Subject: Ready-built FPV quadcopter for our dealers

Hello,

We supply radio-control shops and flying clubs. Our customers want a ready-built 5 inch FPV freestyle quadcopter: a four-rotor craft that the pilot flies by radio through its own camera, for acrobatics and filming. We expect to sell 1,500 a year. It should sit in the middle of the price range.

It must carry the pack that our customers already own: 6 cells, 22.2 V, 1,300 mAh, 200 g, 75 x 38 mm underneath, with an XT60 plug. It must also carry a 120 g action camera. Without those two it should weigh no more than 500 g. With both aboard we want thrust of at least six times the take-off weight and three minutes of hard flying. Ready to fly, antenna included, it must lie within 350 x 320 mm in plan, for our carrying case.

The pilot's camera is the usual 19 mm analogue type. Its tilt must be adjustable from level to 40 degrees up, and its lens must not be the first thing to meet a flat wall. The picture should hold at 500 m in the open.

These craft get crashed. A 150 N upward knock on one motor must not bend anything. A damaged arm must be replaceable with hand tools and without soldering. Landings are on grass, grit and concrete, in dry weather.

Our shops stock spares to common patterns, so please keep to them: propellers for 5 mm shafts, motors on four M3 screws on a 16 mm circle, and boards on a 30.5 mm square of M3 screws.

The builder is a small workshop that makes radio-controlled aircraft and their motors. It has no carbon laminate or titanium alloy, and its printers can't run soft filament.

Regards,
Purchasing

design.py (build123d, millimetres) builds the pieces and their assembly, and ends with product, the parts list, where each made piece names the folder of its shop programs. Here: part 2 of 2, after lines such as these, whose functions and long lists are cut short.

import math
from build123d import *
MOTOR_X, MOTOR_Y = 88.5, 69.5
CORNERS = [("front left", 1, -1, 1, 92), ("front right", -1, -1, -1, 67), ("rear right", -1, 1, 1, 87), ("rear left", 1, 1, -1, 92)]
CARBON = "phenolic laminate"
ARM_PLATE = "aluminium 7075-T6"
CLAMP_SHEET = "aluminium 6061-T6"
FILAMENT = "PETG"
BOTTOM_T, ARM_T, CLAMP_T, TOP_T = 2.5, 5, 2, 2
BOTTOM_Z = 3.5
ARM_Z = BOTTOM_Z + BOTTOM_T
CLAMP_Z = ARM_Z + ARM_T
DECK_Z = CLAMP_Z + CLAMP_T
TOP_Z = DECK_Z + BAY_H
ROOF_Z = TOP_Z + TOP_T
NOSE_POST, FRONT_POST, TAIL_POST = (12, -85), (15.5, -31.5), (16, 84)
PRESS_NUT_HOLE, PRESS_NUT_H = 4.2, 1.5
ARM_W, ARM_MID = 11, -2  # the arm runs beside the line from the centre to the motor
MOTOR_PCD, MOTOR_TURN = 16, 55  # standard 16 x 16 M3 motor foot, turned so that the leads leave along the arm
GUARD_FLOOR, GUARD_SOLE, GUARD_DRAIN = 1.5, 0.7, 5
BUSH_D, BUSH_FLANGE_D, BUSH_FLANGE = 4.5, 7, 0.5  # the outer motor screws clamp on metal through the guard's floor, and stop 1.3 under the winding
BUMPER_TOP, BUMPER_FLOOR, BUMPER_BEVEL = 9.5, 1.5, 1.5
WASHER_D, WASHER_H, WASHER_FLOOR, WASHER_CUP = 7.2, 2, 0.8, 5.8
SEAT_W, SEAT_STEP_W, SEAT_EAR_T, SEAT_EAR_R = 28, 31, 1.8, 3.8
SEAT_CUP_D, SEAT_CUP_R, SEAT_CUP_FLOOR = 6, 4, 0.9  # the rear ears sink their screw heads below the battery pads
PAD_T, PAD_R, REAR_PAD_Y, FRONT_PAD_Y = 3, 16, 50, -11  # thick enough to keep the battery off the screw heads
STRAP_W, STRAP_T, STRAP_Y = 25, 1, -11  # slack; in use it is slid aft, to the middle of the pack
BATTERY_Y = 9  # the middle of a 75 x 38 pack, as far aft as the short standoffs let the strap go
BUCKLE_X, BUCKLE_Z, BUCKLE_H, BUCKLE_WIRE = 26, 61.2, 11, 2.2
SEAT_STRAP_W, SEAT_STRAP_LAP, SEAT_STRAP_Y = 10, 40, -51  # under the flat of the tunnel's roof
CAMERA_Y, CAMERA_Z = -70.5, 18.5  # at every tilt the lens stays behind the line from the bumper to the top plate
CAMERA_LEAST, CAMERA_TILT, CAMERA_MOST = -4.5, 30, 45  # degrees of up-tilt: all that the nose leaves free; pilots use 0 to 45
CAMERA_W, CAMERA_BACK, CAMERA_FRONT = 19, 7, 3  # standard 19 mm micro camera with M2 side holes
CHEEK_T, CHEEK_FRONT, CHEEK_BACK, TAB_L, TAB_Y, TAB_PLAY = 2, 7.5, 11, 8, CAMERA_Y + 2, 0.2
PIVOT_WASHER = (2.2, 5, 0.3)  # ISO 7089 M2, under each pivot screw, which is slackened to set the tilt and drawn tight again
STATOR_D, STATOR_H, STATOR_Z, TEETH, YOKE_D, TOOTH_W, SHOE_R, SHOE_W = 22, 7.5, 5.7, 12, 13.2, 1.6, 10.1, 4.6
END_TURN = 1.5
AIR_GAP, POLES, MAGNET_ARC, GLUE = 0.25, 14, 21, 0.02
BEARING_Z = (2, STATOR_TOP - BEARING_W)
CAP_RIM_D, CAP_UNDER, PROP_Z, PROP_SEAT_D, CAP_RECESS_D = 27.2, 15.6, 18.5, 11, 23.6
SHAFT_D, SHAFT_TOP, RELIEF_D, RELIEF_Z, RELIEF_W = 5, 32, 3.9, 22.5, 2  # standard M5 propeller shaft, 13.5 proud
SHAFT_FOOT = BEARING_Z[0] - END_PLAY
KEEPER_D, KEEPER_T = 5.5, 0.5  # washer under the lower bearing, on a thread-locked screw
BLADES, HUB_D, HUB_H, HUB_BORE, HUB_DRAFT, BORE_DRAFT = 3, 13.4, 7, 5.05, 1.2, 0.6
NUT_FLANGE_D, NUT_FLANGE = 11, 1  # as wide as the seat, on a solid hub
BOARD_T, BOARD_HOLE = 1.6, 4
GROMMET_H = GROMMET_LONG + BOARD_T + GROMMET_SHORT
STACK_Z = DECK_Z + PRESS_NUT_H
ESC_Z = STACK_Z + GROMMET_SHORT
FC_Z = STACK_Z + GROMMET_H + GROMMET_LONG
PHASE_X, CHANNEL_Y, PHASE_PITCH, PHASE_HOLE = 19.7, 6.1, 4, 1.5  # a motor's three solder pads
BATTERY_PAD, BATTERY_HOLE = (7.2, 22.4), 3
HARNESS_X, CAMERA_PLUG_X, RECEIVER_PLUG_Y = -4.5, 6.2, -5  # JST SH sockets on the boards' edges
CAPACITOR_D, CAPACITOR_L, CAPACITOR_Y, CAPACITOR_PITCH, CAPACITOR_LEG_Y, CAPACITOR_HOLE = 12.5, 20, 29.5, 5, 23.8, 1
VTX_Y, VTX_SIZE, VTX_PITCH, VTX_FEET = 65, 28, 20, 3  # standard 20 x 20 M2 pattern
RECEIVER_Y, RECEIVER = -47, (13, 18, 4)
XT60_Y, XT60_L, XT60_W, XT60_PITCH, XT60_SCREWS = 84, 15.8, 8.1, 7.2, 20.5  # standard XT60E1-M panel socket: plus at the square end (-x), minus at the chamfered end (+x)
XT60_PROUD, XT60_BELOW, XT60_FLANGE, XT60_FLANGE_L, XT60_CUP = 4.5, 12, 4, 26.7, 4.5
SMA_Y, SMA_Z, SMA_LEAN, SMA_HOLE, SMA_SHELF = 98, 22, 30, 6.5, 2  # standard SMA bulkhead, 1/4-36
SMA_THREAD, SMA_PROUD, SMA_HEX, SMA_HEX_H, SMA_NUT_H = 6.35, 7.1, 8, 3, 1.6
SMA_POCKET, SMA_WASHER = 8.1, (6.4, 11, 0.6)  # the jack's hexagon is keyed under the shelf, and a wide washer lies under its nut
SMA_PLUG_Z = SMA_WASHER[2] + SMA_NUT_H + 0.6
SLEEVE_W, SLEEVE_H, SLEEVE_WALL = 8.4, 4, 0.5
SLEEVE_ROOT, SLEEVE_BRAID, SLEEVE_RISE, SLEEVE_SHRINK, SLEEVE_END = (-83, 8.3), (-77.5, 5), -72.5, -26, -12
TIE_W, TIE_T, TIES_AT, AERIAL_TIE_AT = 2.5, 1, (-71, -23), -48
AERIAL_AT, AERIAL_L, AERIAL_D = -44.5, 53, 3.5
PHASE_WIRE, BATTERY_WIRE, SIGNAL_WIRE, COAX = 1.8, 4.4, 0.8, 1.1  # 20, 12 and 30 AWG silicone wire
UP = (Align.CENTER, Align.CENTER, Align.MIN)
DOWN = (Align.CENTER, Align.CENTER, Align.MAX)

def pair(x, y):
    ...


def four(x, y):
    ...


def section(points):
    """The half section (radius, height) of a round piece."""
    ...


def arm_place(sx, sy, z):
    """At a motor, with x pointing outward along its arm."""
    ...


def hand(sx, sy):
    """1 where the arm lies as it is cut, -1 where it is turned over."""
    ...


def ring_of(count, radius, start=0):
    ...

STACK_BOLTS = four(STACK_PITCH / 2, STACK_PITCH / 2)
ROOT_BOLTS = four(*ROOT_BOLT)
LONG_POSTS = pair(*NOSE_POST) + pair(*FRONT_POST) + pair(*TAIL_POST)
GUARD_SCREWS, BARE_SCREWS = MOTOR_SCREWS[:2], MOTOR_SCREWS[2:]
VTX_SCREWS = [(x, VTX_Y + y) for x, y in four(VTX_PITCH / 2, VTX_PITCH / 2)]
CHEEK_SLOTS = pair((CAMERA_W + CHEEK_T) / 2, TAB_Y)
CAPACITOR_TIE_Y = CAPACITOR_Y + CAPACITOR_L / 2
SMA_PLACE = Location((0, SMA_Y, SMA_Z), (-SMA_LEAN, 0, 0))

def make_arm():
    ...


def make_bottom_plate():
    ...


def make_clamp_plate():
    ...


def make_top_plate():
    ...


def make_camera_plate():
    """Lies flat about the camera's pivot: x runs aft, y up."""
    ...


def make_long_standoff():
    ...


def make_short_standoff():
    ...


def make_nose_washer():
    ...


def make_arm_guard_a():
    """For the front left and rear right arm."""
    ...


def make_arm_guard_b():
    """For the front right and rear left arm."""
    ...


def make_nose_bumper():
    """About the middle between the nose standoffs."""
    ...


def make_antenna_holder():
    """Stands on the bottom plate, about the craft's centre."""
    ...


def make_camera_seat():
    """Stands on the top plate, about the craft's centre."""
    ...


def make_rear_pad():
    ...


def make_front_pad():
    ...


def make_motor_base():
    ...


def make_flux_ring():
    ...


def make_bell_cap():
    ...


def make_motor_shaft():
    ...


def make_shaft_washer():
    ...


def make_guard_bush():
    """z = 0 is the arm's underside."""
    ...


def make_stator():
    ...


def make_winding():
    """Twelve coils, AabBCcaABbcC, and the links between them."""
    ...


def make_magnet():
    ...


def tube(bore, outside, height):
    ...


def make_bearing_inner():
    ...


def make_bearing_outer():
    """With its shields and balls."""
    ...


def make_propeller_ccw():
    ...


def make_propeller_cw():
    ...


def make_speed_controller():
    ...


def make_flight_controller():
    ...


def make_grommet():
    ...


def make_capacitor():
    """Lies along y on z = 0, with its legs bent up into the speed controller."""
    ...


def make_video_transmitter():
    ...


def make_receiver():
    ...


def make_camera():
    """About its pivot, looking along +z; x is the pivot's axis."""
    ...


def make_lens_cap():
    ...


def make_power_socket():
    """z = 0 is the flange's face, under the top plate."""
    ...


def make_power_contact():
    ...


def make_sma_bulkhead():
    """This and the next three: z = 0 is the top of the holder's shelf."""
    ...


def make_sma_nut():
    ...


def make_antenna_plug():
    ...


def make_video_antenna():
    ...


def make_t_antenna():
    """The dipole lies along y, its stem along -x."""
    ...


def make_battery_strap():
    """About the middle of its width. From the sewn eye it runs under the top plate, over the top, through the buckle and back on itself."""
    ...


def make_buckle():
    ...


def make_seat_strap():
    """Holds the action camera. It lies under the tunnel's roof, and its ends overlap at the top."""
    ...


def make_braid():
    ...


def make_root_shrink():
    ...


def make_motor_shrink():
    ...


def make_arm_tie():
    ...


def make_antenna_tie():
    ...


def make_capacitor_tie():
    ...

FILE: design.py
# ================================================================ standard parts
def screw(d, length, head, key):
    with BuildPart() as part:
        revolve(section([(0, -length), (0.38 * d, -length), (d / 2, 0.12 * d - length), (d / 2, 0), *head, (0, head[-1][1])]))
        with BuildSketch(Plane.XY.offset(head[-1][1])):
            RegularPolygon(key / 2, 6, major_radius=False)
        extrude(amount=-0.6 * head[-1][1], mode=Mode.SUBTRACT)
    return part.part


def button_screw(d, length):
    """ISO 7380."""
    r, h, key = {3: (2.85, 1.65, 2), 2.5: (2.35, 1.4, 1.5)}[d]
    return screw(d, length, [(r, 0), (r, 0.3 * h, 0.3), (0.6 * r, h, 1.5), (0.42 * r, h)], key)


def cap_screw_m2(length):
    """ISO 4762."""
    return screw(2, length, [(1.9, 0), (1.9, 1.8), (1.7, 2)], 1.5)


def lock_nut(d, flats, hexagon, height):
    """ISO 10511."""
    corner = flats / math.sqrt(3)
    with BuildPart() as nut:
        with BuildSketch():
            RegularPolygon(corner, 6)
        extrude(amount=height)
        revolve(section([(d / 2, 0), (flats / 2, 0), (corner + 0.1, 0.5), (corner + 0.1, hexagon - 0.5), (flats / 2, hexagon), (0.47 * flats, hexagon), (0.47 * flats, height, 0.6), (d / 2, height)]),
                mode=Mode.INTERSECT)
    return nut.part


def make_propeller_nut():
    with BuildPart() as nut:
        add(lock_nut(SHAFT_D, 8, 4.2, 6.2))
        revolve(section([(SHAFT_D / 2, 0), (NUT_FLANGE_D / 2, 0), (NUT_FLANGE_D / 2, NUT_FLANGE / 2), (3.8, 1.5 * NUT_FLANGE), (SHAFT_D / 2, 1.5 * NUT_FLANGE)]))
    return nut.part


def make_press_nut():
    with BuildPart() as nut:
        Cylinder(6.3 / 2, PRESS_NUT_H, align=UP)
        Cylinder(PRESS_NUT_HOLE / 2, 0.9, align=DOWN)
        Hole(3 / 2)
    return nut.part


# ================================================================ cables
def cable(d, colour, points, bodies=None):
    """A cable through points; at each it runs as the arc through its neighbours does."""
    points = [Vector(p) for p in points]
    spans = [b - a for a, b in zip(points, points[1:])]
    ways = [(a / a.dot(a) + b / b.dot(b)).normalized() for a, b in zip(spans, spans[1:])]
    first, last = (span * (2 * way.dot(span) / span.dot(span)) - way for span, way in ((spans[0], ways[0]), (spans[-1], ways[-1])))
    ways = [first, *ways, last]
    digits = lambda v: [round(k, 3) for k in v]
    return {"d": d, "finish": f"{colour} plastic", "through": [[(bodies or {}).get(k, "frame"), digits(p), digits(w)] for k, (p, w) in enumerate(zip(points, ways))]}


def u_turn(start, out, rise):
    """Points of a half circle that leaves start along out and comes back above it."""
    return [Vector(start) + Vector(out) * across + Vector(0, 0, rise / 2 + up) for across, up in ring_of(8, rise / 2, -90)[:5]]


def phase_leads(sx, sy):
    """From the winding, through the sleeve, to the three pads on the speed controller's edge."""
    leads, top = [], ESC_Z + BOARD_T + PHASE_WIRE / 2
    for k in (1, 0, -1):
        beside, pad_y = ARM_MID + k * (PHASE_WIRE + 0.1), CHANNEL_Y - k * PHASE_PITCH
        along = [(-8.3, 0.75 * beside, STATOR_Z - END_TURN - 0.8), (SLEEVE_END - 1, beside, SLEEVE_H / 2), (SLEEVE_SHRINK, beside, SLEEVE_H / 2), (SLEEVE_RISE + 12, beside, SLEEVE_H / 2),
                 (SLEEVE_RISE + 2, beside, SLEEVE_H / 2), (SLEEVE_BRAID[0], beside, SLEEVE_BRAID[1]), (SLEEVE_ROOT[0], beside, SLEEVE_ROOT[1])]
        points = [(arm_place(sx, sy, CLAMP_Z) * Pos(u, hand(sx, sy) * v, z)).position for u, v, z in along]
        points += [(sx * (21.1 + 1.3 * k), sy * (13.5 - 1.8 * k), top + 1.8), (sx * (PHASE_X + 0.3), sy * pad_y, top)]
        leads.append(cable(PHASE_WIRE, "black", points))
    return leads


if __name__ == "__main__":
    FLIP = Rot(180, 0, 0)
    feet = [arm_place(sx, sy, CLAMP_Z) for _, sx, sy, _, _ in CORNERS]
    hands = [hand(sx, sy) for _, sx, sy, _, _ in CORNERS]
    bases = [foot * Rot(0, 0, h * MOTOR_TURN) for foot, h in zip(feet, hands)]
    rotors = [Location((sx * MOTOR_X, sy * MOTOR_Y, CLAMP_Z), blade) for _, sx, sy, _, blade in CORNERS]
    runs = [foot * Pos(0, h * ARM_MID) for foot, h in zip(feet, hands)]
    look = Location((0, CAMERA_Y, CAMERA_Z), (90 - CAMERA_TILT, 0, 0))
    pivots = [Location((s * (CAMERA_W / 2 + CHEEK_T), CAMERA_Y, CAMERA_Z), (0, s * 90, 0)) for s in (1, -1)]
    socket = Pos(0, XT60_Y, TOP_Z)

    arm, guard_a, guard_b, cheek = make_arm(), make_arm_guard_a(), make_arm_guard_b(), make_camera_plate()
    long_post, short_post, nose_washer, press_nut = make_long_standoff(), make_short_standoff(), make_nose_washer(), make_press_nut()
    base, stator, winding, ring, cap, magnet = make_motor_base(), make_stator(), make_winding(), make_flux_ring(), make_bell_cap(), make_magnet()
    shaft, keeper, inner, outer = make_motor_shaft(), make_shaft_washer(), make_bearing_inner(), make_bearing_outer()
    ccw, cw, prop_nut, stack_nut = make_propeller_ccw(), make_propeller_cw(), make_propeller_nut(), lock_nut(3, 5.5, 2.4, 4)
    braid, root_shrink, motor_shrink, arm_tie, antenna_tie = make_braid(), make_root_shrink(), make_motor_shrink(), make_arm_tie(), make_antenna_tie()
    grommet, contact, t_antenna = make_grommet(), make_power_contact(), make_t_antenna()
    m3 = {length: button_screw(3, length) for length in (8, 10, 12, 16, 28)}
    m25, m2 = {length: button_screw(2.5, length) for length in (5, 6)}, {length: cap_screw_m2(length) for length in (5, 6)}
    pivot_washer, bush = tube(*PIVOT_WASHER), make_guard_bush()

    assembly = Compound(children=[
        Pos(0, 0, BOTTOM_Z) * make_bottom_plate(),  # Bottom plate-1
        *[foot * Pos(0, 0, -ARM_T / 2) * Rot(90 - 90 * h, 0, 0) * arm for foot, h in zip(feet, hands)],  # Arm
        Pos(0, 0, CLAMP_Z) * make_clamp_plate(),  # Clamp plate-1
        *[Pos(x, y, DECK_Z) * press_nut for x, y in STACK_BOLTS + ROOT_BOLTS],  # Press nut
        *[Pos(x, y, BOTTOM_Z) * FLIP * m3[28] for x, y in STACK_BOLTS],  # Stack bolt
        *[Pos(x, y, BOTTOM_Z) * FLIP * m3[12] for x, y in ROOT_BOLTS[:2]],  # Front arm bolt
        *[Pos(x, y, BOTTOM_Z) * FLIP * m3[16] for x, y in ROOT_BOLTS[2:]],  # Rear arm bolt
        *[Pos(x, y, ARM_Z) * long_post for x, y in LONG_POSTS],  # Long standoff
        *[Pos(x, y, STACK_Z) * short_post for x, y in ROOT_BOLTS[2:]],  # Short standoff
        *[Pos(x, y, BOTTOM_Z) * FLIP * m3[8] for x, y in LONG_POSTS[2:]],  # Bottom screw
        Pos(0, NOSE_POST[1]) * make_nose_bumper(),  # Nose bumper-1
        *[Pos(x, y, BOTTOM_Z - BUMPER_FLOOR) * FLIP * m3[10] for x, y in LONG_POSTS[:2]],  # Bumper screw
        Pos(0, 0, TOP_Z) * make_top_plate(),  # Top plate-1
        Pos(0, 0, ROOF_Z) * make_camera_seat(),  # Camera seat-1
        *[Pos(x, y, ROOF_Z + SEAT_EAR_T) * nose_washer for x, y in LONG_POSTS[:2]],  # Nose washer
        *[Pos(x, y, ROOF_Z + SEAT_EAR_T + WASHER_FLOOR) * m3[10] for x, y in LONG_POSTS[:2]],  # Nose screw
        *[Pos(x, y, ROOF_Z + SEAT_CUP_FLOOR) * m3[8] for x, y in LONG_POSTS[2:4]],  # Seat screw
        *[Pos(x, y, ROOF_Z) * m3[8] for x, y in ROOT_BOLTS[2:] + LONG_POSTS[4:]],  # Top screw
        Pos(0, REAR_PAD_Y, ROOF_Z) * make_rear_pad(),  # Rear pad-1
        Pos(0, FRONT_PAD_Y, ROOF_Z) * make_front_pad(),  # Front pad-1
        Pos(0, STRAP_Y) * make_battery_strap(),  # Battery strap-1
        Pos(BUCKLE_X, STRAP_Y, BUCKLE_Z) * make_buckle(),  # Buckle-1
        Location((0, SEAT_STRAP_Y, ROOF_Z), 90) * make_seat_strap(),  # Seat strap-1
        *[Plane.YZ.location * Pos(CAMERA_Y, CAMERA_Z, x - CHEEK_T / 2) * cheek for x, _ in CHEEK_SLOTS],  # Camera plate
        look * make_camera(),  # Camera-1
        look * make_lens_cap(),  # Lens cap-1
        *[pivot * pivot_washer for pivot in pivots],  # Camera washer
        *[pivot * Pos(0, 0, PIVOT_WASHER[2]) * m2[6] for pivot in pivots],  # Camera screw
        *[foot * Pos(0, 0, -CLAMP_Z) * guard_a for foot in feet[::2]],  # Arm guard A
        *[foot * Pos(0, 0, -CLAMP_Z) * guard_b for foot in feet[1::2]],  # Arm guard B
        *[place * base for place in bases],  # Motor base
        *[foot * Pos(x, h * y, -ARM_T) * FLIP * m3[8] for foot, h in zip(feet, hands) for x, y in BARE_SCREWS],  # Motor screw
        *[foot * Pos(x, h * y, -ARM_T) * bush for foot, h in zip(feet, hands) for x, y in GUARD_SCREWS],  # Guard bush
        *[foot * Pos(x, h * y, -ARM_T - GUARD_FLOOR - BUSH_FLANGE) * FLIP * m3[10] for foot, h in zip(feet, hands) for x, y in GUARD_SCREWS],  # Guard screw
        *[foot * stator for foot in feet],  # Stator
        *[foot * winding for foot in feet],  # Winding
        *[foot * Pos(0, 0, z) * outer for foot in feet for z in BEARING_Z],  # Bearing outer ring
        *[foot * Pos(0, 0, z) * inner for foot in feet for z in BEARING_Z],  # Bearing inner ring
        *[rotor * ring for rotor in rotors],  # Flux ring
        *[rotor * Rot(0, 0, k * 360 / POLES - MAGNET_ARC / 2) * magnet for rotor in rotors for k in range(POLES)],  # Magnet
        *[rotor * cap for rotor in rotors],  # Bell cap
        *[rotor * shaft for rotor in rotors],  # Motor shaft
        *[rotor * Pos(0, 0, SHAFT_FOOT - KEEPER_T) * keeper for rotor in rotors],  # Shaft washer
        *[rotor * Pos(0, 0, SHAFT_FOOT - KEEPER_T) * FLIP * m25[5] for rotor in rotors],  # Shaft screw
        *[rotor * Pos(0, 0, PROP_Z) * ccw for rotor in rotors[::2]],  # Propeller CCW
        *[rotor * Pos(0, 0, PROP_Z) * cw for rotor in rotors[1::2]],  # Propeller CW
        *[rotor * Pos(0, 0, PROP_Z + HUB_H) * prop_nut for rotor in rotors],  # Propeller nut
        *[run * braid for run in runs],  # Braid
        *[run * root_shrink for run in runs],  # Root shrink
        *[run * motor_shrink for run in runs],  # Motor shrink
        *[run * Pos(u, 0) * Rot(0, 0, 90 - 90 * h) * arm_tie for run, h in zip(runs, hands) for u in TIES_AT],  # Arm tie
        *[run * Pos(AERIAL_AT, 0, -ARM_T - AERIAL_D / 2) * t_antenna for run in runs[:2]],  # T antenna
        *[run * Pos(AERIAL_TIE_AT, 0) * Rot(0, 0, 90 + 90 * h) * antenna_tie for run, h in zip(runs[:2], hands)],  # Antenna tie
        Pos(0, 0, ESC_Z) * make_speed_controller(),  # Speed controller-1
        Pos(0, 0, FC_Z) * make_flight_controller(),  # Flight controller-1
        *[Pos(x, y, STACK_Z + GROMMET_H) * Rot(turn, 0, 0) * grommet for turn in (180, 0) for x, y in STACK_BOLTS],  # Grommet
        *[Pos(x, y, STACK_Z + 2 * GROMMET_H) * stack_nut for x, y in STACK_BOLTS],  # Stack nut
        Pos(0, CAPACITOR_Y, ARM_Z) * make_capacitor(),  # Capacitor-1
        Location((0, CAPACITOR_TIE_Y, ARM_Z), 90) * make_capacitor_tie(),  # Capacitor tie-1
        Pos(0, VTX_Y, ARM_Z) * make_video_transmitter(),  # Video transmitter-1
        *[Pos(x, y, BOTTOM_Z) * FLIP * m2[5] for x, y in VTX_SCREWS],  # Transmitter screw
        Pos(0, RECEIVER_Y, ARM_Z) * make_receiver(),  # Receiver-1
        socket * make_power_socket(),  # Power socket-1
        *[socket * Pos(x, y) * contact for x, y in pair(XT60_PITCH / 2, 0)],  # Power contact
        *[Pos(x, y, ROOF_Z) * m25[6] for x, y in pair(XT60_SCREWS / 2, XT60_Y)],  # Socket screw
        Pos(0, 0, ARM_Z) * make_antenna_holder(),  # Antenna holder-1
        SMA_PLACE * make_sma_bulkhead(),  # SMA bulkhead-1
        SMA_PLACE * tube(*SMA_WASHER),  # SMA washer-1
        SMA_PLACE * make_sma_nut(),  # SMA nut-1
        SMA_PLACE * make_antenna_plug(),  # Antenna plug-1
        SMA_PLACE * make_video_antenna(),  # Video antenna-1
    ])

    def copies(piece, first, last=None):
        return [f"{piece}-{k}" for k in range(first, (last or first) + 1)]

    def own(piece, each, motor):
        """The copies of a piece that belong to motor 1 to 4."""
        return copies(piece, each * (motor - 1) + 1, each * motor)

    def made(folder, material, finish):
        return {"folder": folder, "material": material, "finish": finish}

    def unit(name, material, finish, grams, **more):
        return {"bought": name, "material": material, "finish": finish, "grams": grams, **more}

    def thread(male, d, pitch, start, end):
        return {"male": male, "d": d, "pitch": pitch, "from": list(start), "to": list(end)}

    def put(names, way=(0, 0, 1), travel=40):
        return {"put": [names] if isinstance(names, str) else names, "from": list(way), "travel": travel}

    def laid(names, how):
        return {"put": [names] if isinstance(names, str) else names, "in_place": how}

    BELOW = (0, 0, -1)
    MOTORS = (1, 2, 3, 4)
    propellers = {1: "Propeller CCW-1", 2: "Propeller CW-1", 3: "Propeller CCW-2", 4: "Propeller CW-2"}
    guards = {1: "Arm guard A-1", 2: "Arm guard B-1", 3: "Arm guard A-2", 4: "Arm guard B-2"}
    axes = {m: f"{CORNERS[m - 1][0]} rotor" for m in MOTORS}
    mast = (0, math.sin(math.radians(SMA_LEAN)), math.cos(math.radians(SMA_LEAN)))
    WOUND = "wound stator 2207.5, 12 teeth, 1750 rpm/V, 22.2 V 37 A"
    SLEEVE = "braided polyester sleeve 6 mm with heat-shrunk ends"
    STRAP = "hook-and-loop battery strap 25 x 250 with buckle"
    SOCKET = "XT60E1-M panel connector 60 A"
    EYE = "analogue FPV micro camera 19 mm, 5 V 0.12 A, with lens cap"
    AERIAL = "5.8 GHz circular antenna with SMA plug"
    TIE = "cable tie 2.5 x 100"
    BLACK_STEEL = "blackened steel"

    def motor_steps(m):
        rings = [[f"Bearing outer ring-{k}", f"Bearing inner ring-{k}"] for k in (2 * m - 1, 2 * m)]
        return [
            # the finished bell is balanced in two planes to G6.3, with dabs of compound between its magnets
            {"group": f"bell {m}", "steps": [put(f"Flux ring-{m}"), put(f"Bell cap-{m}", travel=10), put(own("Magnet", POLES, m), BELOW, 15), put(f"Motor shaft-{m}", BELOW)]},
            {"group": f"motor {m}", "steps": [put(f"Motor base-{m}"), put(rings[0], BELOW, 10), put(rings[1], travel=10), put([f"Stator-{m}", f"Winding-{m}"], travel=15), put(f"@bell {m}", travel=20),
                                              put(f"Shaft washer-{m}", BELOW, 10), put(f"Shaft screw-{m}", BELOW, 10)]},
            put(f"@motor {m}"), put(own("Motor screw", 2, m), BELOW, 15), put(guards[m], BELOW, 15), put(own("Guard bush", 2, m), BELOW, 15), put(own("Guard screw", 2, m), BELOW, 15),
            laid([f"Braid-{m}", f"Root shrink-{m}", f"Motor shrink-{m}"], "threaded")]

    # Supply rails
    #   battery  6 cell pack, 22.2 V, 60 A lasting and 150 A for 3 s: XT60 -> two 12 AWG leads, red from its square end, black from its chamfered end, which cross
    #            in the rear bay -> speed controller, with the 1000 uF capacitor, a 0.25 milliohm shunt and a surge diode;
    #            as is usual on such craft, this rail has no fuse; a 2 A fuse on the speed controller guards the harness and all that hangs on it
    #   10 V     speed controller's regulator: its four gate drivers; 3.3 V from it: its four processors
    #   5 V      flight controller's converter, 2 A: camera and receiver, each on a socket of 1 A; 3.3 V from it: processor, gyroscope, barometer, log memory
    #   9 V      flight controller's converter, 2 A: video transmitter, on a socket of 1 A
    # Loads
    #   motors 1 to 4      a bridge of six transistors of 1.4 milliohm each, 37 A peak, three 20 AWG leads; rotor position from the idle phase, no encoder, no brake
    #   flight controller  9-wire harness from the speed controller: battery and ground twice, four throttle signals that also carry the motors' speed back,
    #                      and the shunt's reading, for the pilot's display and the current limit
    #   camera             3 wires: 5 V, ground, video           transmitter  5 wires: 9 V, ground, video and its own ground, control; coax to the SMA bulkhead
    #   receiver           4 wires: 5 V, ground, serial pair; a coax to each T antenna
    #   stop               the radio's arming switch or loss of signal ends the throttle signals; the XT60 is the only isolator
    cup, esc_top, fc_top = TOP_Z - XT60_BELOW - XT60_CUP / 2, ESC_Z + BOARD_T, FC_Z + BOARD_T
    (minus_x, _), (plus_x, _) = pair(XT60_PITCH / 2, 0)
    lead_z, plug_z = esc_top + BATTERY_WIRE / 2, fc_top + 1.5
    cables = [lead for _, sx, sy, _, _ in CORNERS for lead in phase_leads(sx, sy)] + [
        cable(BATTERY_WIRE, "red", [(plus_x, XT60_Y - 2.2, cup), (-2, 75, 23.4), (3, 68.8, 25), (11.5, 64, 24.5), (19.5, 57, 22.3), (21, 47.5, 21), (16, 38.5, lead_z + 0.4), (9.8, 30, lead_z),
                                    (*BATTERY_PAD, lead_z)]),
        cable(BATTERY_WIRE, "black", [(minus_x, XT60_Y - 2.2, cup), (2.4, 75, 19.3), (-1.5, 67.5, 18.7), (-6, 58, 19.3), (-BATTERY_PAD[0], 45, lead_z), (-BATTERY_PAD[0], 30, lead_z),
                                      (-BATTERY_PAD[0], BATTERY_PAD[1], lead_z)]),
        *[cable(SIGNAL_WIRE, colour, [(x, -20, esc_top + 1.5), *u_turn((x, -21.5, esc_top + 1.5), (0, -1, 0), FC_Z - ESC_Z), (x, -19.6, plug_z)])
          for k, colour in enumerate(("red", "black", "white", "white", "white", "white", "yellow", "black", "red")) for x in [HARNESS_X + k - 4]],
        *[cable(SIGNAL_WIRE, colour, [(CAMERA_PLUG_X + k, -19.6, plug_z), (CAMERA_PLUG_X + k, -26, plug_z), (3 + k, -43, 20), (k, -55.5, 13.3), (look * Pos(k, 0, -CAMERA_BACK - 3)).position,
                                      (look * Pos(k, 0, -CAMERA_BACK)).position], {4: "camera", 5: "camera"}) for k, colour in zip((-1, 0, 1), ("red", "black", "yellow"))],
        *[cable(SIGNAL_WIRE, colour, [(-k, 19.6, plug_z), (-k, 26, plug_z), (-k, 42, 24), (-k, 52, 21), (-k, VTX_Y - 11, ARM_Z + VTX_FEET + 9), (-k, VTX_Y - 11, ARM_Z + VTX_FEET + 5.4)])
          for k, colour in zip((-2, -1, 0, 1, 2), ("red", "black", "yellow", "black", "white"))],
        *[cable(SIGNAL_WIRE, "black", [(-19.6, y, plug_z), (-22.6 - 0.7 * k, y - 1.3 - 0.3 * k, plug_z), (-24 - k, -10, plug_z), (-23.6 - k, -18, plug_z), (-20 - 0.6 * k, -23.5 - 0.8 * k, plug_z),
                                      (-13.5 - 0.4 * k, -25.6 - k, plug_z - 0.4), (-8.5 - k, -29, 22.5), (-5 - k, -32.5, 12), (-3 - k, RECEIVER_Y + RECEIVER[1] / 2, ARM_Z + 2)])  # beside the stack, below the strap
          for k in (-1.5, -0.5, 0.5, 1.5) for y in [RECEIVER_PLUG_Y + k]],
        *[cable(COAX, "grey", [(run * Pos(AERIAL_AT - 10, 0, -ARM_T - AERIAL_D / 2)).position, (run * Pos(AERIAL_AT - 15, -h * 2.5, -ARM_T - AERIAL_D / 2)).position, (s * 29, -35.5, 4.8),
                               (s * 22, -37, ARM_Z + 1.2), (s * 14, -40, ARM_Z + 1.8), (s * RECEIVER[0] / 2, -41, ARM_Z + 2)]) for run, h, s in zip(runs, hands, (1, -1))],
        cable(1.8, "brown", [(0, VTX_Y + VTX_SIZE / 2 - 1.5, ARM_Z + VTX_FEET + 3), (0, 82, 11.5), (0, 87.5, 11), (0, 91, 11.9), (SMA_PLACE * Pos(0, 0, -9)).position]),
    ]

    product = {
        "name": "5 inch FPV freestyle quadcopter",
        "yearly": 1500,
        "pieces": {
            "Bottom plate": made("bottom_plate", CARBON, "#232426 plastic"),
            "Clamp plate": made("clamp_plate", CLAMP_SHEET, "#2c2d2f anodised"),
            "Top plate": made("top_plate", CARBON, "#333436 plastic"),
            "Arm": made("arm", ARM_PLATE, "#232426 anodised"),
            "Camera plate": made("camera_plate", CARBON, "#232426 plastic"),
            "Long standoff": made("long_standoff", "aluminium 6061-T6", "#1d1d1f anodised"),
            "Short standoff": made("short_standoff", "aluminium 6061-T6", "#1d1d1f anodised"),
            "Nose washer": made("nose_washer", "aluminium 6061-T6", "aluminium"),
            "Arm guard A": made("arm_guard_a", "TPU", "#a6a8a4 plastic"),
            "Arm guard B": made("arm_guard_b", "TPU", "#a6a8a4 plastic"),
            "Nose bumper": made("nose_bumper", "TPU", "#a6a8a4 plastic"),
            "Camera seat": made("camera_seat", FILAMENT, "#262626 plastic"),
            "Antenna holder": made("antenna_holder", "TPU", "black plastic"),
            "Rear pad": made("rear_pad", "rubber", "black rubber"),
            "Front pad": made("front_pad", "rubber", "black rubber"),
            "Motor base": made("motor_base", "aluminium 7075-T6", "#1d1d1f anodised"),
            "Bell cap": made("bell_cap", "aluminium 7075-T6", "#d9b070 anodised"),
            "Flux ring": made("flux_ring", "mild steel S235", "#1d1d1f paint"),
            "Motor shaft": made("motor_shaft", "alloy steel 42CrMo4", "nickel"),
            "Propeller CCW": made("propeller_ccw", "PC", "#e05400 clear plastic"),
            "Propeller CW": made("propeller_cw", "PC", "#e05400 clear plastic"),
            "Speed controller": made("speed_controller", "FR4", "black plastic"),
            "Flight controller": made("flight_controller", "FR4", "black plastic"),
            "Stator": unit(WOUND, "electrical steel M270-35A", "#3c4a44 paint", 8.5),
            "Winding": unit(WOUND, "copper", "copper", 5),
            "Magnet": unit("arc magnet N52H 7.5 x 4.5 x 1.8", "neodymium", "nickel", 0.45),
            "Shaft washer": unit("brass shim washer 2.6 x 5.5 x 0.5", "brass", "brass", 0.08),
            "Bearing outer ring": {"bought": "BEARING 684"},
            "Bearing inner ring": {"bought": "BEARING 684"},
            "Press nut": {"bought": "CLINCH M3"},
            "Stack bolt": {"bought": "ISO7380 M3x28", "finish": BLACK_STEEL},
            "Front arm bolt": {"bought": "ISO7380 M3x12", "finish": BLACK_STEEL},
            "Rear arm bolt": {"bought": "ISO7380 M3x16", "finish": BLACK_STEEL},
            "Bottom screw": {"bought": "ISO7380 M3x8", "finish": BLACK_STEEL},
            "Top screw": {"bought": "ISO7380 M3x8", "finish": BLACK_STEEL},
            "Seat screw": {"bought": "ISO7380 M3x8", "finish": "zinc steel"},
            "Nose screw": {"bought": "ISO7380 M3x10", "finish": "zinc steel"},
            "Bumper screw": {"bought": "ISO7380 M3x10", "finish": BLACK_STEEL},
            "Motor screw": {"bought": "ISO7380 M3x8", "finish": BLACK_STEEL},
            "Guard screw": {"bought": "ISO7380 M3x10", "finish": BLACK_STEEL},
            "Shaft screw": {"bought": "ISO7380 M2.5x5", "finish": BLACK_STEEL},
            "Socket screw": {"bought": "ISO7380 M2.5x6", "finish": BLACK_STEEL},
            "Camera screw": unit("cap screw M2x6 with a nylon thread lock patch", "steel", BLACK_STEEL, 0.2, threads=[thread(True, 2, 0.4, (0, 0, 0), (0, 0, -6))]),
            "Camera washer": {"bought": "ISO7089 M2", "finish": BLACK_STEEL},
            "Transmitter screw": {"bought": "ISO4762 M2x5", "finish": BLACK_STEEL},
            "Propeller nut": unit("flanged nylon-insert lock nut M5", "aluminium", "#55575a anodised", 0.6, threads=[thread(False, SHAFT_D, 0.8, (0, 0, 0), (0, 0, 4.2))]),  # 0.5 N m over the nylon's drag: 7 MPa on the hub, which then holds five times the motor's peak torque
            "Guard bush": unit("flanged spacer bush 3.2 x 4.5 x 2", "aluminium", "aluminium", 0.07),
            "Stack nut": {"bought": "ISO10511 M3"},
            "Grommet": unit("silicone board grommet M3 x 6.2", "silicone", "#303030 rubber", 0.13),
            "Capacitor": unit("low-ESR electrolytic capacitor 1000 uF 35 V", "aluminium", "black plastic", 3.8),
            "Power socket": unit(SOCKET, "PA6", "#f2d21e plastic", 2.5, threads=[thread(False, 2.5, 0.45, (x, 0, 0), (x, 0, -XT60_FLANGE)) for x, _ in pair(XT60_SCREWS / 2, 0)]),
            "Power contact": unit(SOCKET, "brass", "gold", 1.3),
            "Camera": unit(EYE, "aluminium", "aluminium", 7.5, threads=[thread(False, 2, 0.4, (s * CAMERA_W / 2, 0, 0), (s * (CAMERA_W / 2 - 4), 0, 0)) for s in (1, -1)]),
            "Lens cap": unit(EYE, "PP", "black plastic", 0.3),
            "Video transmitter": unit("5.8 GHz video transmitter 800 mW, 9 V 0.5 A", "FR4", "#8a8c90 aluminium", 7,
                                      threads=[thread(False, 2, 0.4, (x, y, 0), (x, y, VTX_FEET + 1.2)) for x, y in four(VTX_PITCH / 2, VTX_PITCH / 2)]),
            "Receiver": unit("2.4 GHz diversity radio receiver, 5 V 0.1 A", "FR4", "black plastic", 1.8),
            "T antenna": unit("2.4 GHz T dipole antenna", "PVC", "black plastic", 1.1),
            "SMA bulkhead": unit("SMA bulkhead jack on an MMCX pigtail", "brass", "gold", 2.8, threads=[thread(True, SMA_THREAD, 0.706, (0, 0, -SMA_SHELF), (0, 0, SMA_PROUD))]),
            "SMA washer": unit("brass washer 6.4 x 11 x 0.6", "brass", "gold", 0.3),
            "SMA nut": unit("SMA panel nut 1/4-36", "brass", "gold", 0.3, threads=[thread(False, SMA_THREAD, 0.706, (0, 0, SMA_WASHER[2]), (0, 0, SMA_WASHER[2] + SMA_NUT_H))]),
            "Antenna plug": unit(AERIAL, "brass", "gold", 2.5, threads=[thread(False, SMA_THREAD, 0.706, (0, 0, SMA_PLUG_Z), (0, 0, SMA_PROUD))]),
            "Video antenna": unit(AERIAL, "PC", "black plastic", 5.5),
            "Battery strap": unit(STRAP, "fabric", "#e6f0b4 fabric", 4),
            "Buckle": unit(STRAP, "steel", BLACK_STEEL, 2.2),
            "Seat strap": unit("back-to-back hook-and-loop strap 10 x 280", "fabric", "#e6f0b4 fabric", 2),

            "Braid": unit(SLEEVE, "fabric", "#232a78 fabric", 0.4),
            "Root shrink": unit(SLEEVE, "rubber", "black rubber", 0.1),
            "Motor shrink": unit(SLEEVE, "rubber", "black rubber", 0.15),
            "Arm tie": unit(TIE, "PA6", "black plastic", 0.15, flexible=True),
            "Antenna tie": unit(TIE, "PA6", "black plastic", 0.17, flexible=True),
            "Capacitor tie": unit(TIE, "PA6", "black plastic", 0.2, flexible=True),
        },
        "bodies": {
            "frame": ["Bottom plate-1"],
            **{axes[m]: [f"Bell cap-{m}", f"Flux ring-{m}", f"Motor shaft-{m}", f"Shaft washer-{m}", f"Shaft screw-{m}", propellers[m], f"Propeller nut-{m}",
                         *own("Magnet", POLES, m), *own("Bearing inner ring", 2, m)] for m in MOTORS},
            "camera": ["Camera-1", "Lens cap-1", *copies("Camera screw", 1, 2), *copies("Camera washer", 1, 2)],
        },
        "joins": [
            *[[nut, "Clamp plate-1", "press"] for nut in copies("Press nut", 1, 8)],
            *[["Antenna holder-1", post, "press"] for post in copies("Long standoff", 5, 6)],
            *[[bolt, nut, "glue"] for bolts, nuts in (  # medium thread lock
                (copies("Stack bolt", 1, 4) + copies("Front arm bolt", 1, 2) + copies("Rear arm bolt", 1, 2), copies("Press nut", 1, 8)),
                (copies("Bumper screw", 1, 2) + copies("Bottom screw", 1, 4), copies("Long standoff", 1, 6)),
                (copies("Nose screw", 1, 2) + copies("Seat screw", 1, 2) + copies("Top screw", 3, 4), copies("Long standoff", 1, 6)),
                (copies("Rear arm bolt", 1, 2) + copies("Top screw", 1, 2), 2 * copies("Short standoff", 1, 2)),
                (copies("Transmitter screw", 1, 4), 4 * ["Video transmitter-1"])) for bolt, nut in zip(bolts, nuts)],
            *[join for m in MOTORS for join in (
                [f"Stator-{m}", f"Motor base-{m}", "glue"], [f"Motor shaft-{m}", f"Bell cap-{m}", "press"],
                [f"Bell cap-{m}", f"Flux ring-{m}", "press"], [f"Bell cap-{m}", f"Flux ring-{m}", "glue"],  # pressed home with retaining compound
                *[[k, f"Motor base-{m}", "press"] for k in own("Bearing outer ring", 2, m)],
                [f"Shaft screw-{m}", f"Motor shaft-{m}", "glue"],  # medium thread lock
                *[[k, f"Motor base-{m}", "glue"] for k in own("Motor screw", 2, m) + own("Guard screw", 2, m)],  # medium thread lock
                *[[k, f"{piece}-{m}", "glue"] for k in own("Magnet", POLES, m) for piece in ("Flux ring", "Bell cap")],
                *[[k, f"Arm-{m}", "tie"] for k in own("Arm tie", 2, m)],
                [f"Arm tie-{2 * m - 1}", f"Braid-{m}", "tie"], [f"Arm tie-{2 * m}", f"Motor shrink-{m}", "tie"])],
            *[[f"Antenna tie-{m}", f"{piece}-{m}", "tie"] for m in (1, 2) for piece in ("Arm", "T antenna")],
            ["Rear pad-1", "Top plate-1", "glue"], ["Front pad-1", "Top plate-1", "glue"],  # self-adhesive
            ["Receiver-1", "Bottom plate-1", "glue"],
            ["Capacitor-1", "Speed controller-1", "solder"], ["Capacitor tie-1", "Capacitor-1", "tie"],
            ["Battery strap-1", "Top plate-1", "tie"],
            ["Seat strap-1", "Camera seat-1", "glue"],  # double-sided tape
            ["Lens cap-1", "Camera-1", "press"],
        ],
        "joints": [
            *[{"name": axes[m], "type": "hinge", "on": "frame", "moves": axes[m], "at": [sx * MOTOR_X, sy * MOTOR_Y, CLAMP_Z + STATOR_Z + STATOR_H / 2], "axis": [0, 0, 1]}
              for m, (_, sx, sy, _, _) in zip(MOTORS, CORNERS)],
            {"name": "camera tilt", "type": "hinge", "on": "frame", "moves": "camera", "at": [0, CAMERA_Y, CAMERA_Z], "axis": [-1, 0, 0],
             "range": [CAMERA_LEAST - CAMERA_TILT, CAMERA_MOST - CAMERA_TILT], "holds_by": ["Camera plate-1", "Camera-1"]},
        ],
        # 5.5 mN m/A: 15 A lasting, 37 A peak; 30,000 rpm under load
        "drives": [{"joint": axes[m], "by": [f"Stator-{m}", f"Flux ring-{m}"], "rated": 0.08, "peak": 0.2, "speed": 180000, "brake": False} for m in MOTORS],
        # an action camera and the battery, which here put the centre of mass within 4 mm of the motors' centre
        "tools": [{"on": "Camera seat-1", "at": [0, -48, ROOF_Z + 19], "payload_kg": 0.12}, {"on": "Top plate-1", "at": [0, BATTERY_Y, ROOF_Z + PAD_T], "payload_kg": 0.2}],
        "balances": True,
        "cables": cables,
        "order": [
            put("Bottom plate-1"), *[put(f"Arm-{m}", travel=15) for m in MOTORS],
            {"group": "clamp", "steps": [put("Clamp plate-1"), put(copies("Press nut", 1, 8), travel=10)]}, put("@clamp", travel=15),
            put(copies("Stack bolt", 1, 4) + copies("Front arm bolt", 1, 2), BELOW),
            put(copies("Rear arm bolt", 1, 2), BELOW, 25), put(copies("Short standoff", 1, 2), travel=15),
            put(copies("Long standoff", 3, 6)), put(copies("Bottom screw", 1, 4), BELOW, 15),
            put("Nose bumper-1", BELOW, 15), put(copies("Long standoff", 1, 2)), put(copies("Bumper screw", 1, 2), BELOW, 15),
            *[step for m in MOTORS for step in motor_steps(m)],
            put("Capacitor-1"), laid("Capacitor tie-1", "tied"),
            {"group": "speed controller", "steps": [put("Speed controller-1"), put(copies("Grommet", 1, 4), travel=10)]}, put("@speed controller"),
            {"group": "flight controller", "steps": [put("Flight controller-1"), put(copies("Grommet", 5, 8), travel=10)]}, put("@flight controller"),
            put(copies("Stack nut", 1, 4), travel=15),
            put("Video transmitter-1"), put(copies("Transmitter screw", 1, 4), BELOW, 10), put("Receiver-1"),
            {"group": "camera", "steps": [put(["Camera-1", "Lens cap-1"]), put("Camera plate-1", (1, 0, 0), 10), put("Camera plate-2", (-1, 0, 0), 10),
                                          put("Camera washer-1", (1, 0, 0), 10), put("Camera washer-2", (-1, 0, 0), 10),
                                          put("Camera screw-1", (1, 0, 0), 10), put("Camera screw-2", (-1, 0, 0), 10)]}, put("@camera"),
            {"group": "holder", "steps": [put("Antenna holder-1"), put("SMA bulkhead-1", [-k for k in mast], 30), put("SMA washer-1", mast, 25), put("SMA nut-1", mast, 25)]}, put("@holder"),
            {"group": "lid", "steps": [put("Top plate-1"), put(["Power socket-1", *copies("Power contact", 1, 2)], BELOW, 15), put(copies("Socket screw", 1, 2), travel=10),
                                       put(["Rear pad-1", "Front pad-1"], travel=10)]}, put("@lid"),
            put("Camera seat-1"), put(copies("Nose washer", 1, 2), travel=20), put(copies("Nose screw", 1, 2) + copies("Seat screw", 1, 2) + copies("Top screw", 1, 4), travel=25),
            put("Buckle-1"), laid("Battery strap-1", "threaded"), laid("Seat strap-1", "threaded"),
            laid(copies("Arm tie", 1, 8), "tied"), put(copies("T antenna", 1, 2), BELOW, 10), laid(copies("Antenna tie", 1, 2), "tied"),
            put(["Antenna plug-1", "Video antenna-1"], mast, 25),
            put(list(propellers.values()), travel=20), put(copies("Propeller nut", 1, 4), travel=15),
        ],
        "show": [
            {"move": {"camera tilt": -CAMERA_TILT}, "seconds": 0.8},
            {"move": {"camera tilt": CAMERA_MOST - CAMERA_TILT}, "seconds": 0.8},
            {"move": {"camera tilt": 0}, "seconds": 0.4},
            {"move": {axes[m]: 360 * CORNERS[m - 1][3] for m in MOTORS}, "seconds": 1.2},
            {"move": {axes[m]: 2880 * CORNERS[m - 1][3] for m in MOTORS}, "seconds": 3, "steady": True},
        ],
        "spec": {"grams": 387, "volts": 22.2, "loads": [{"on": "Arm-1", "newtons": 150, "way": [0, 0, 1], "at": [MOTOR_X, -MOTOR_Y, ARM_Z]}]},
    }
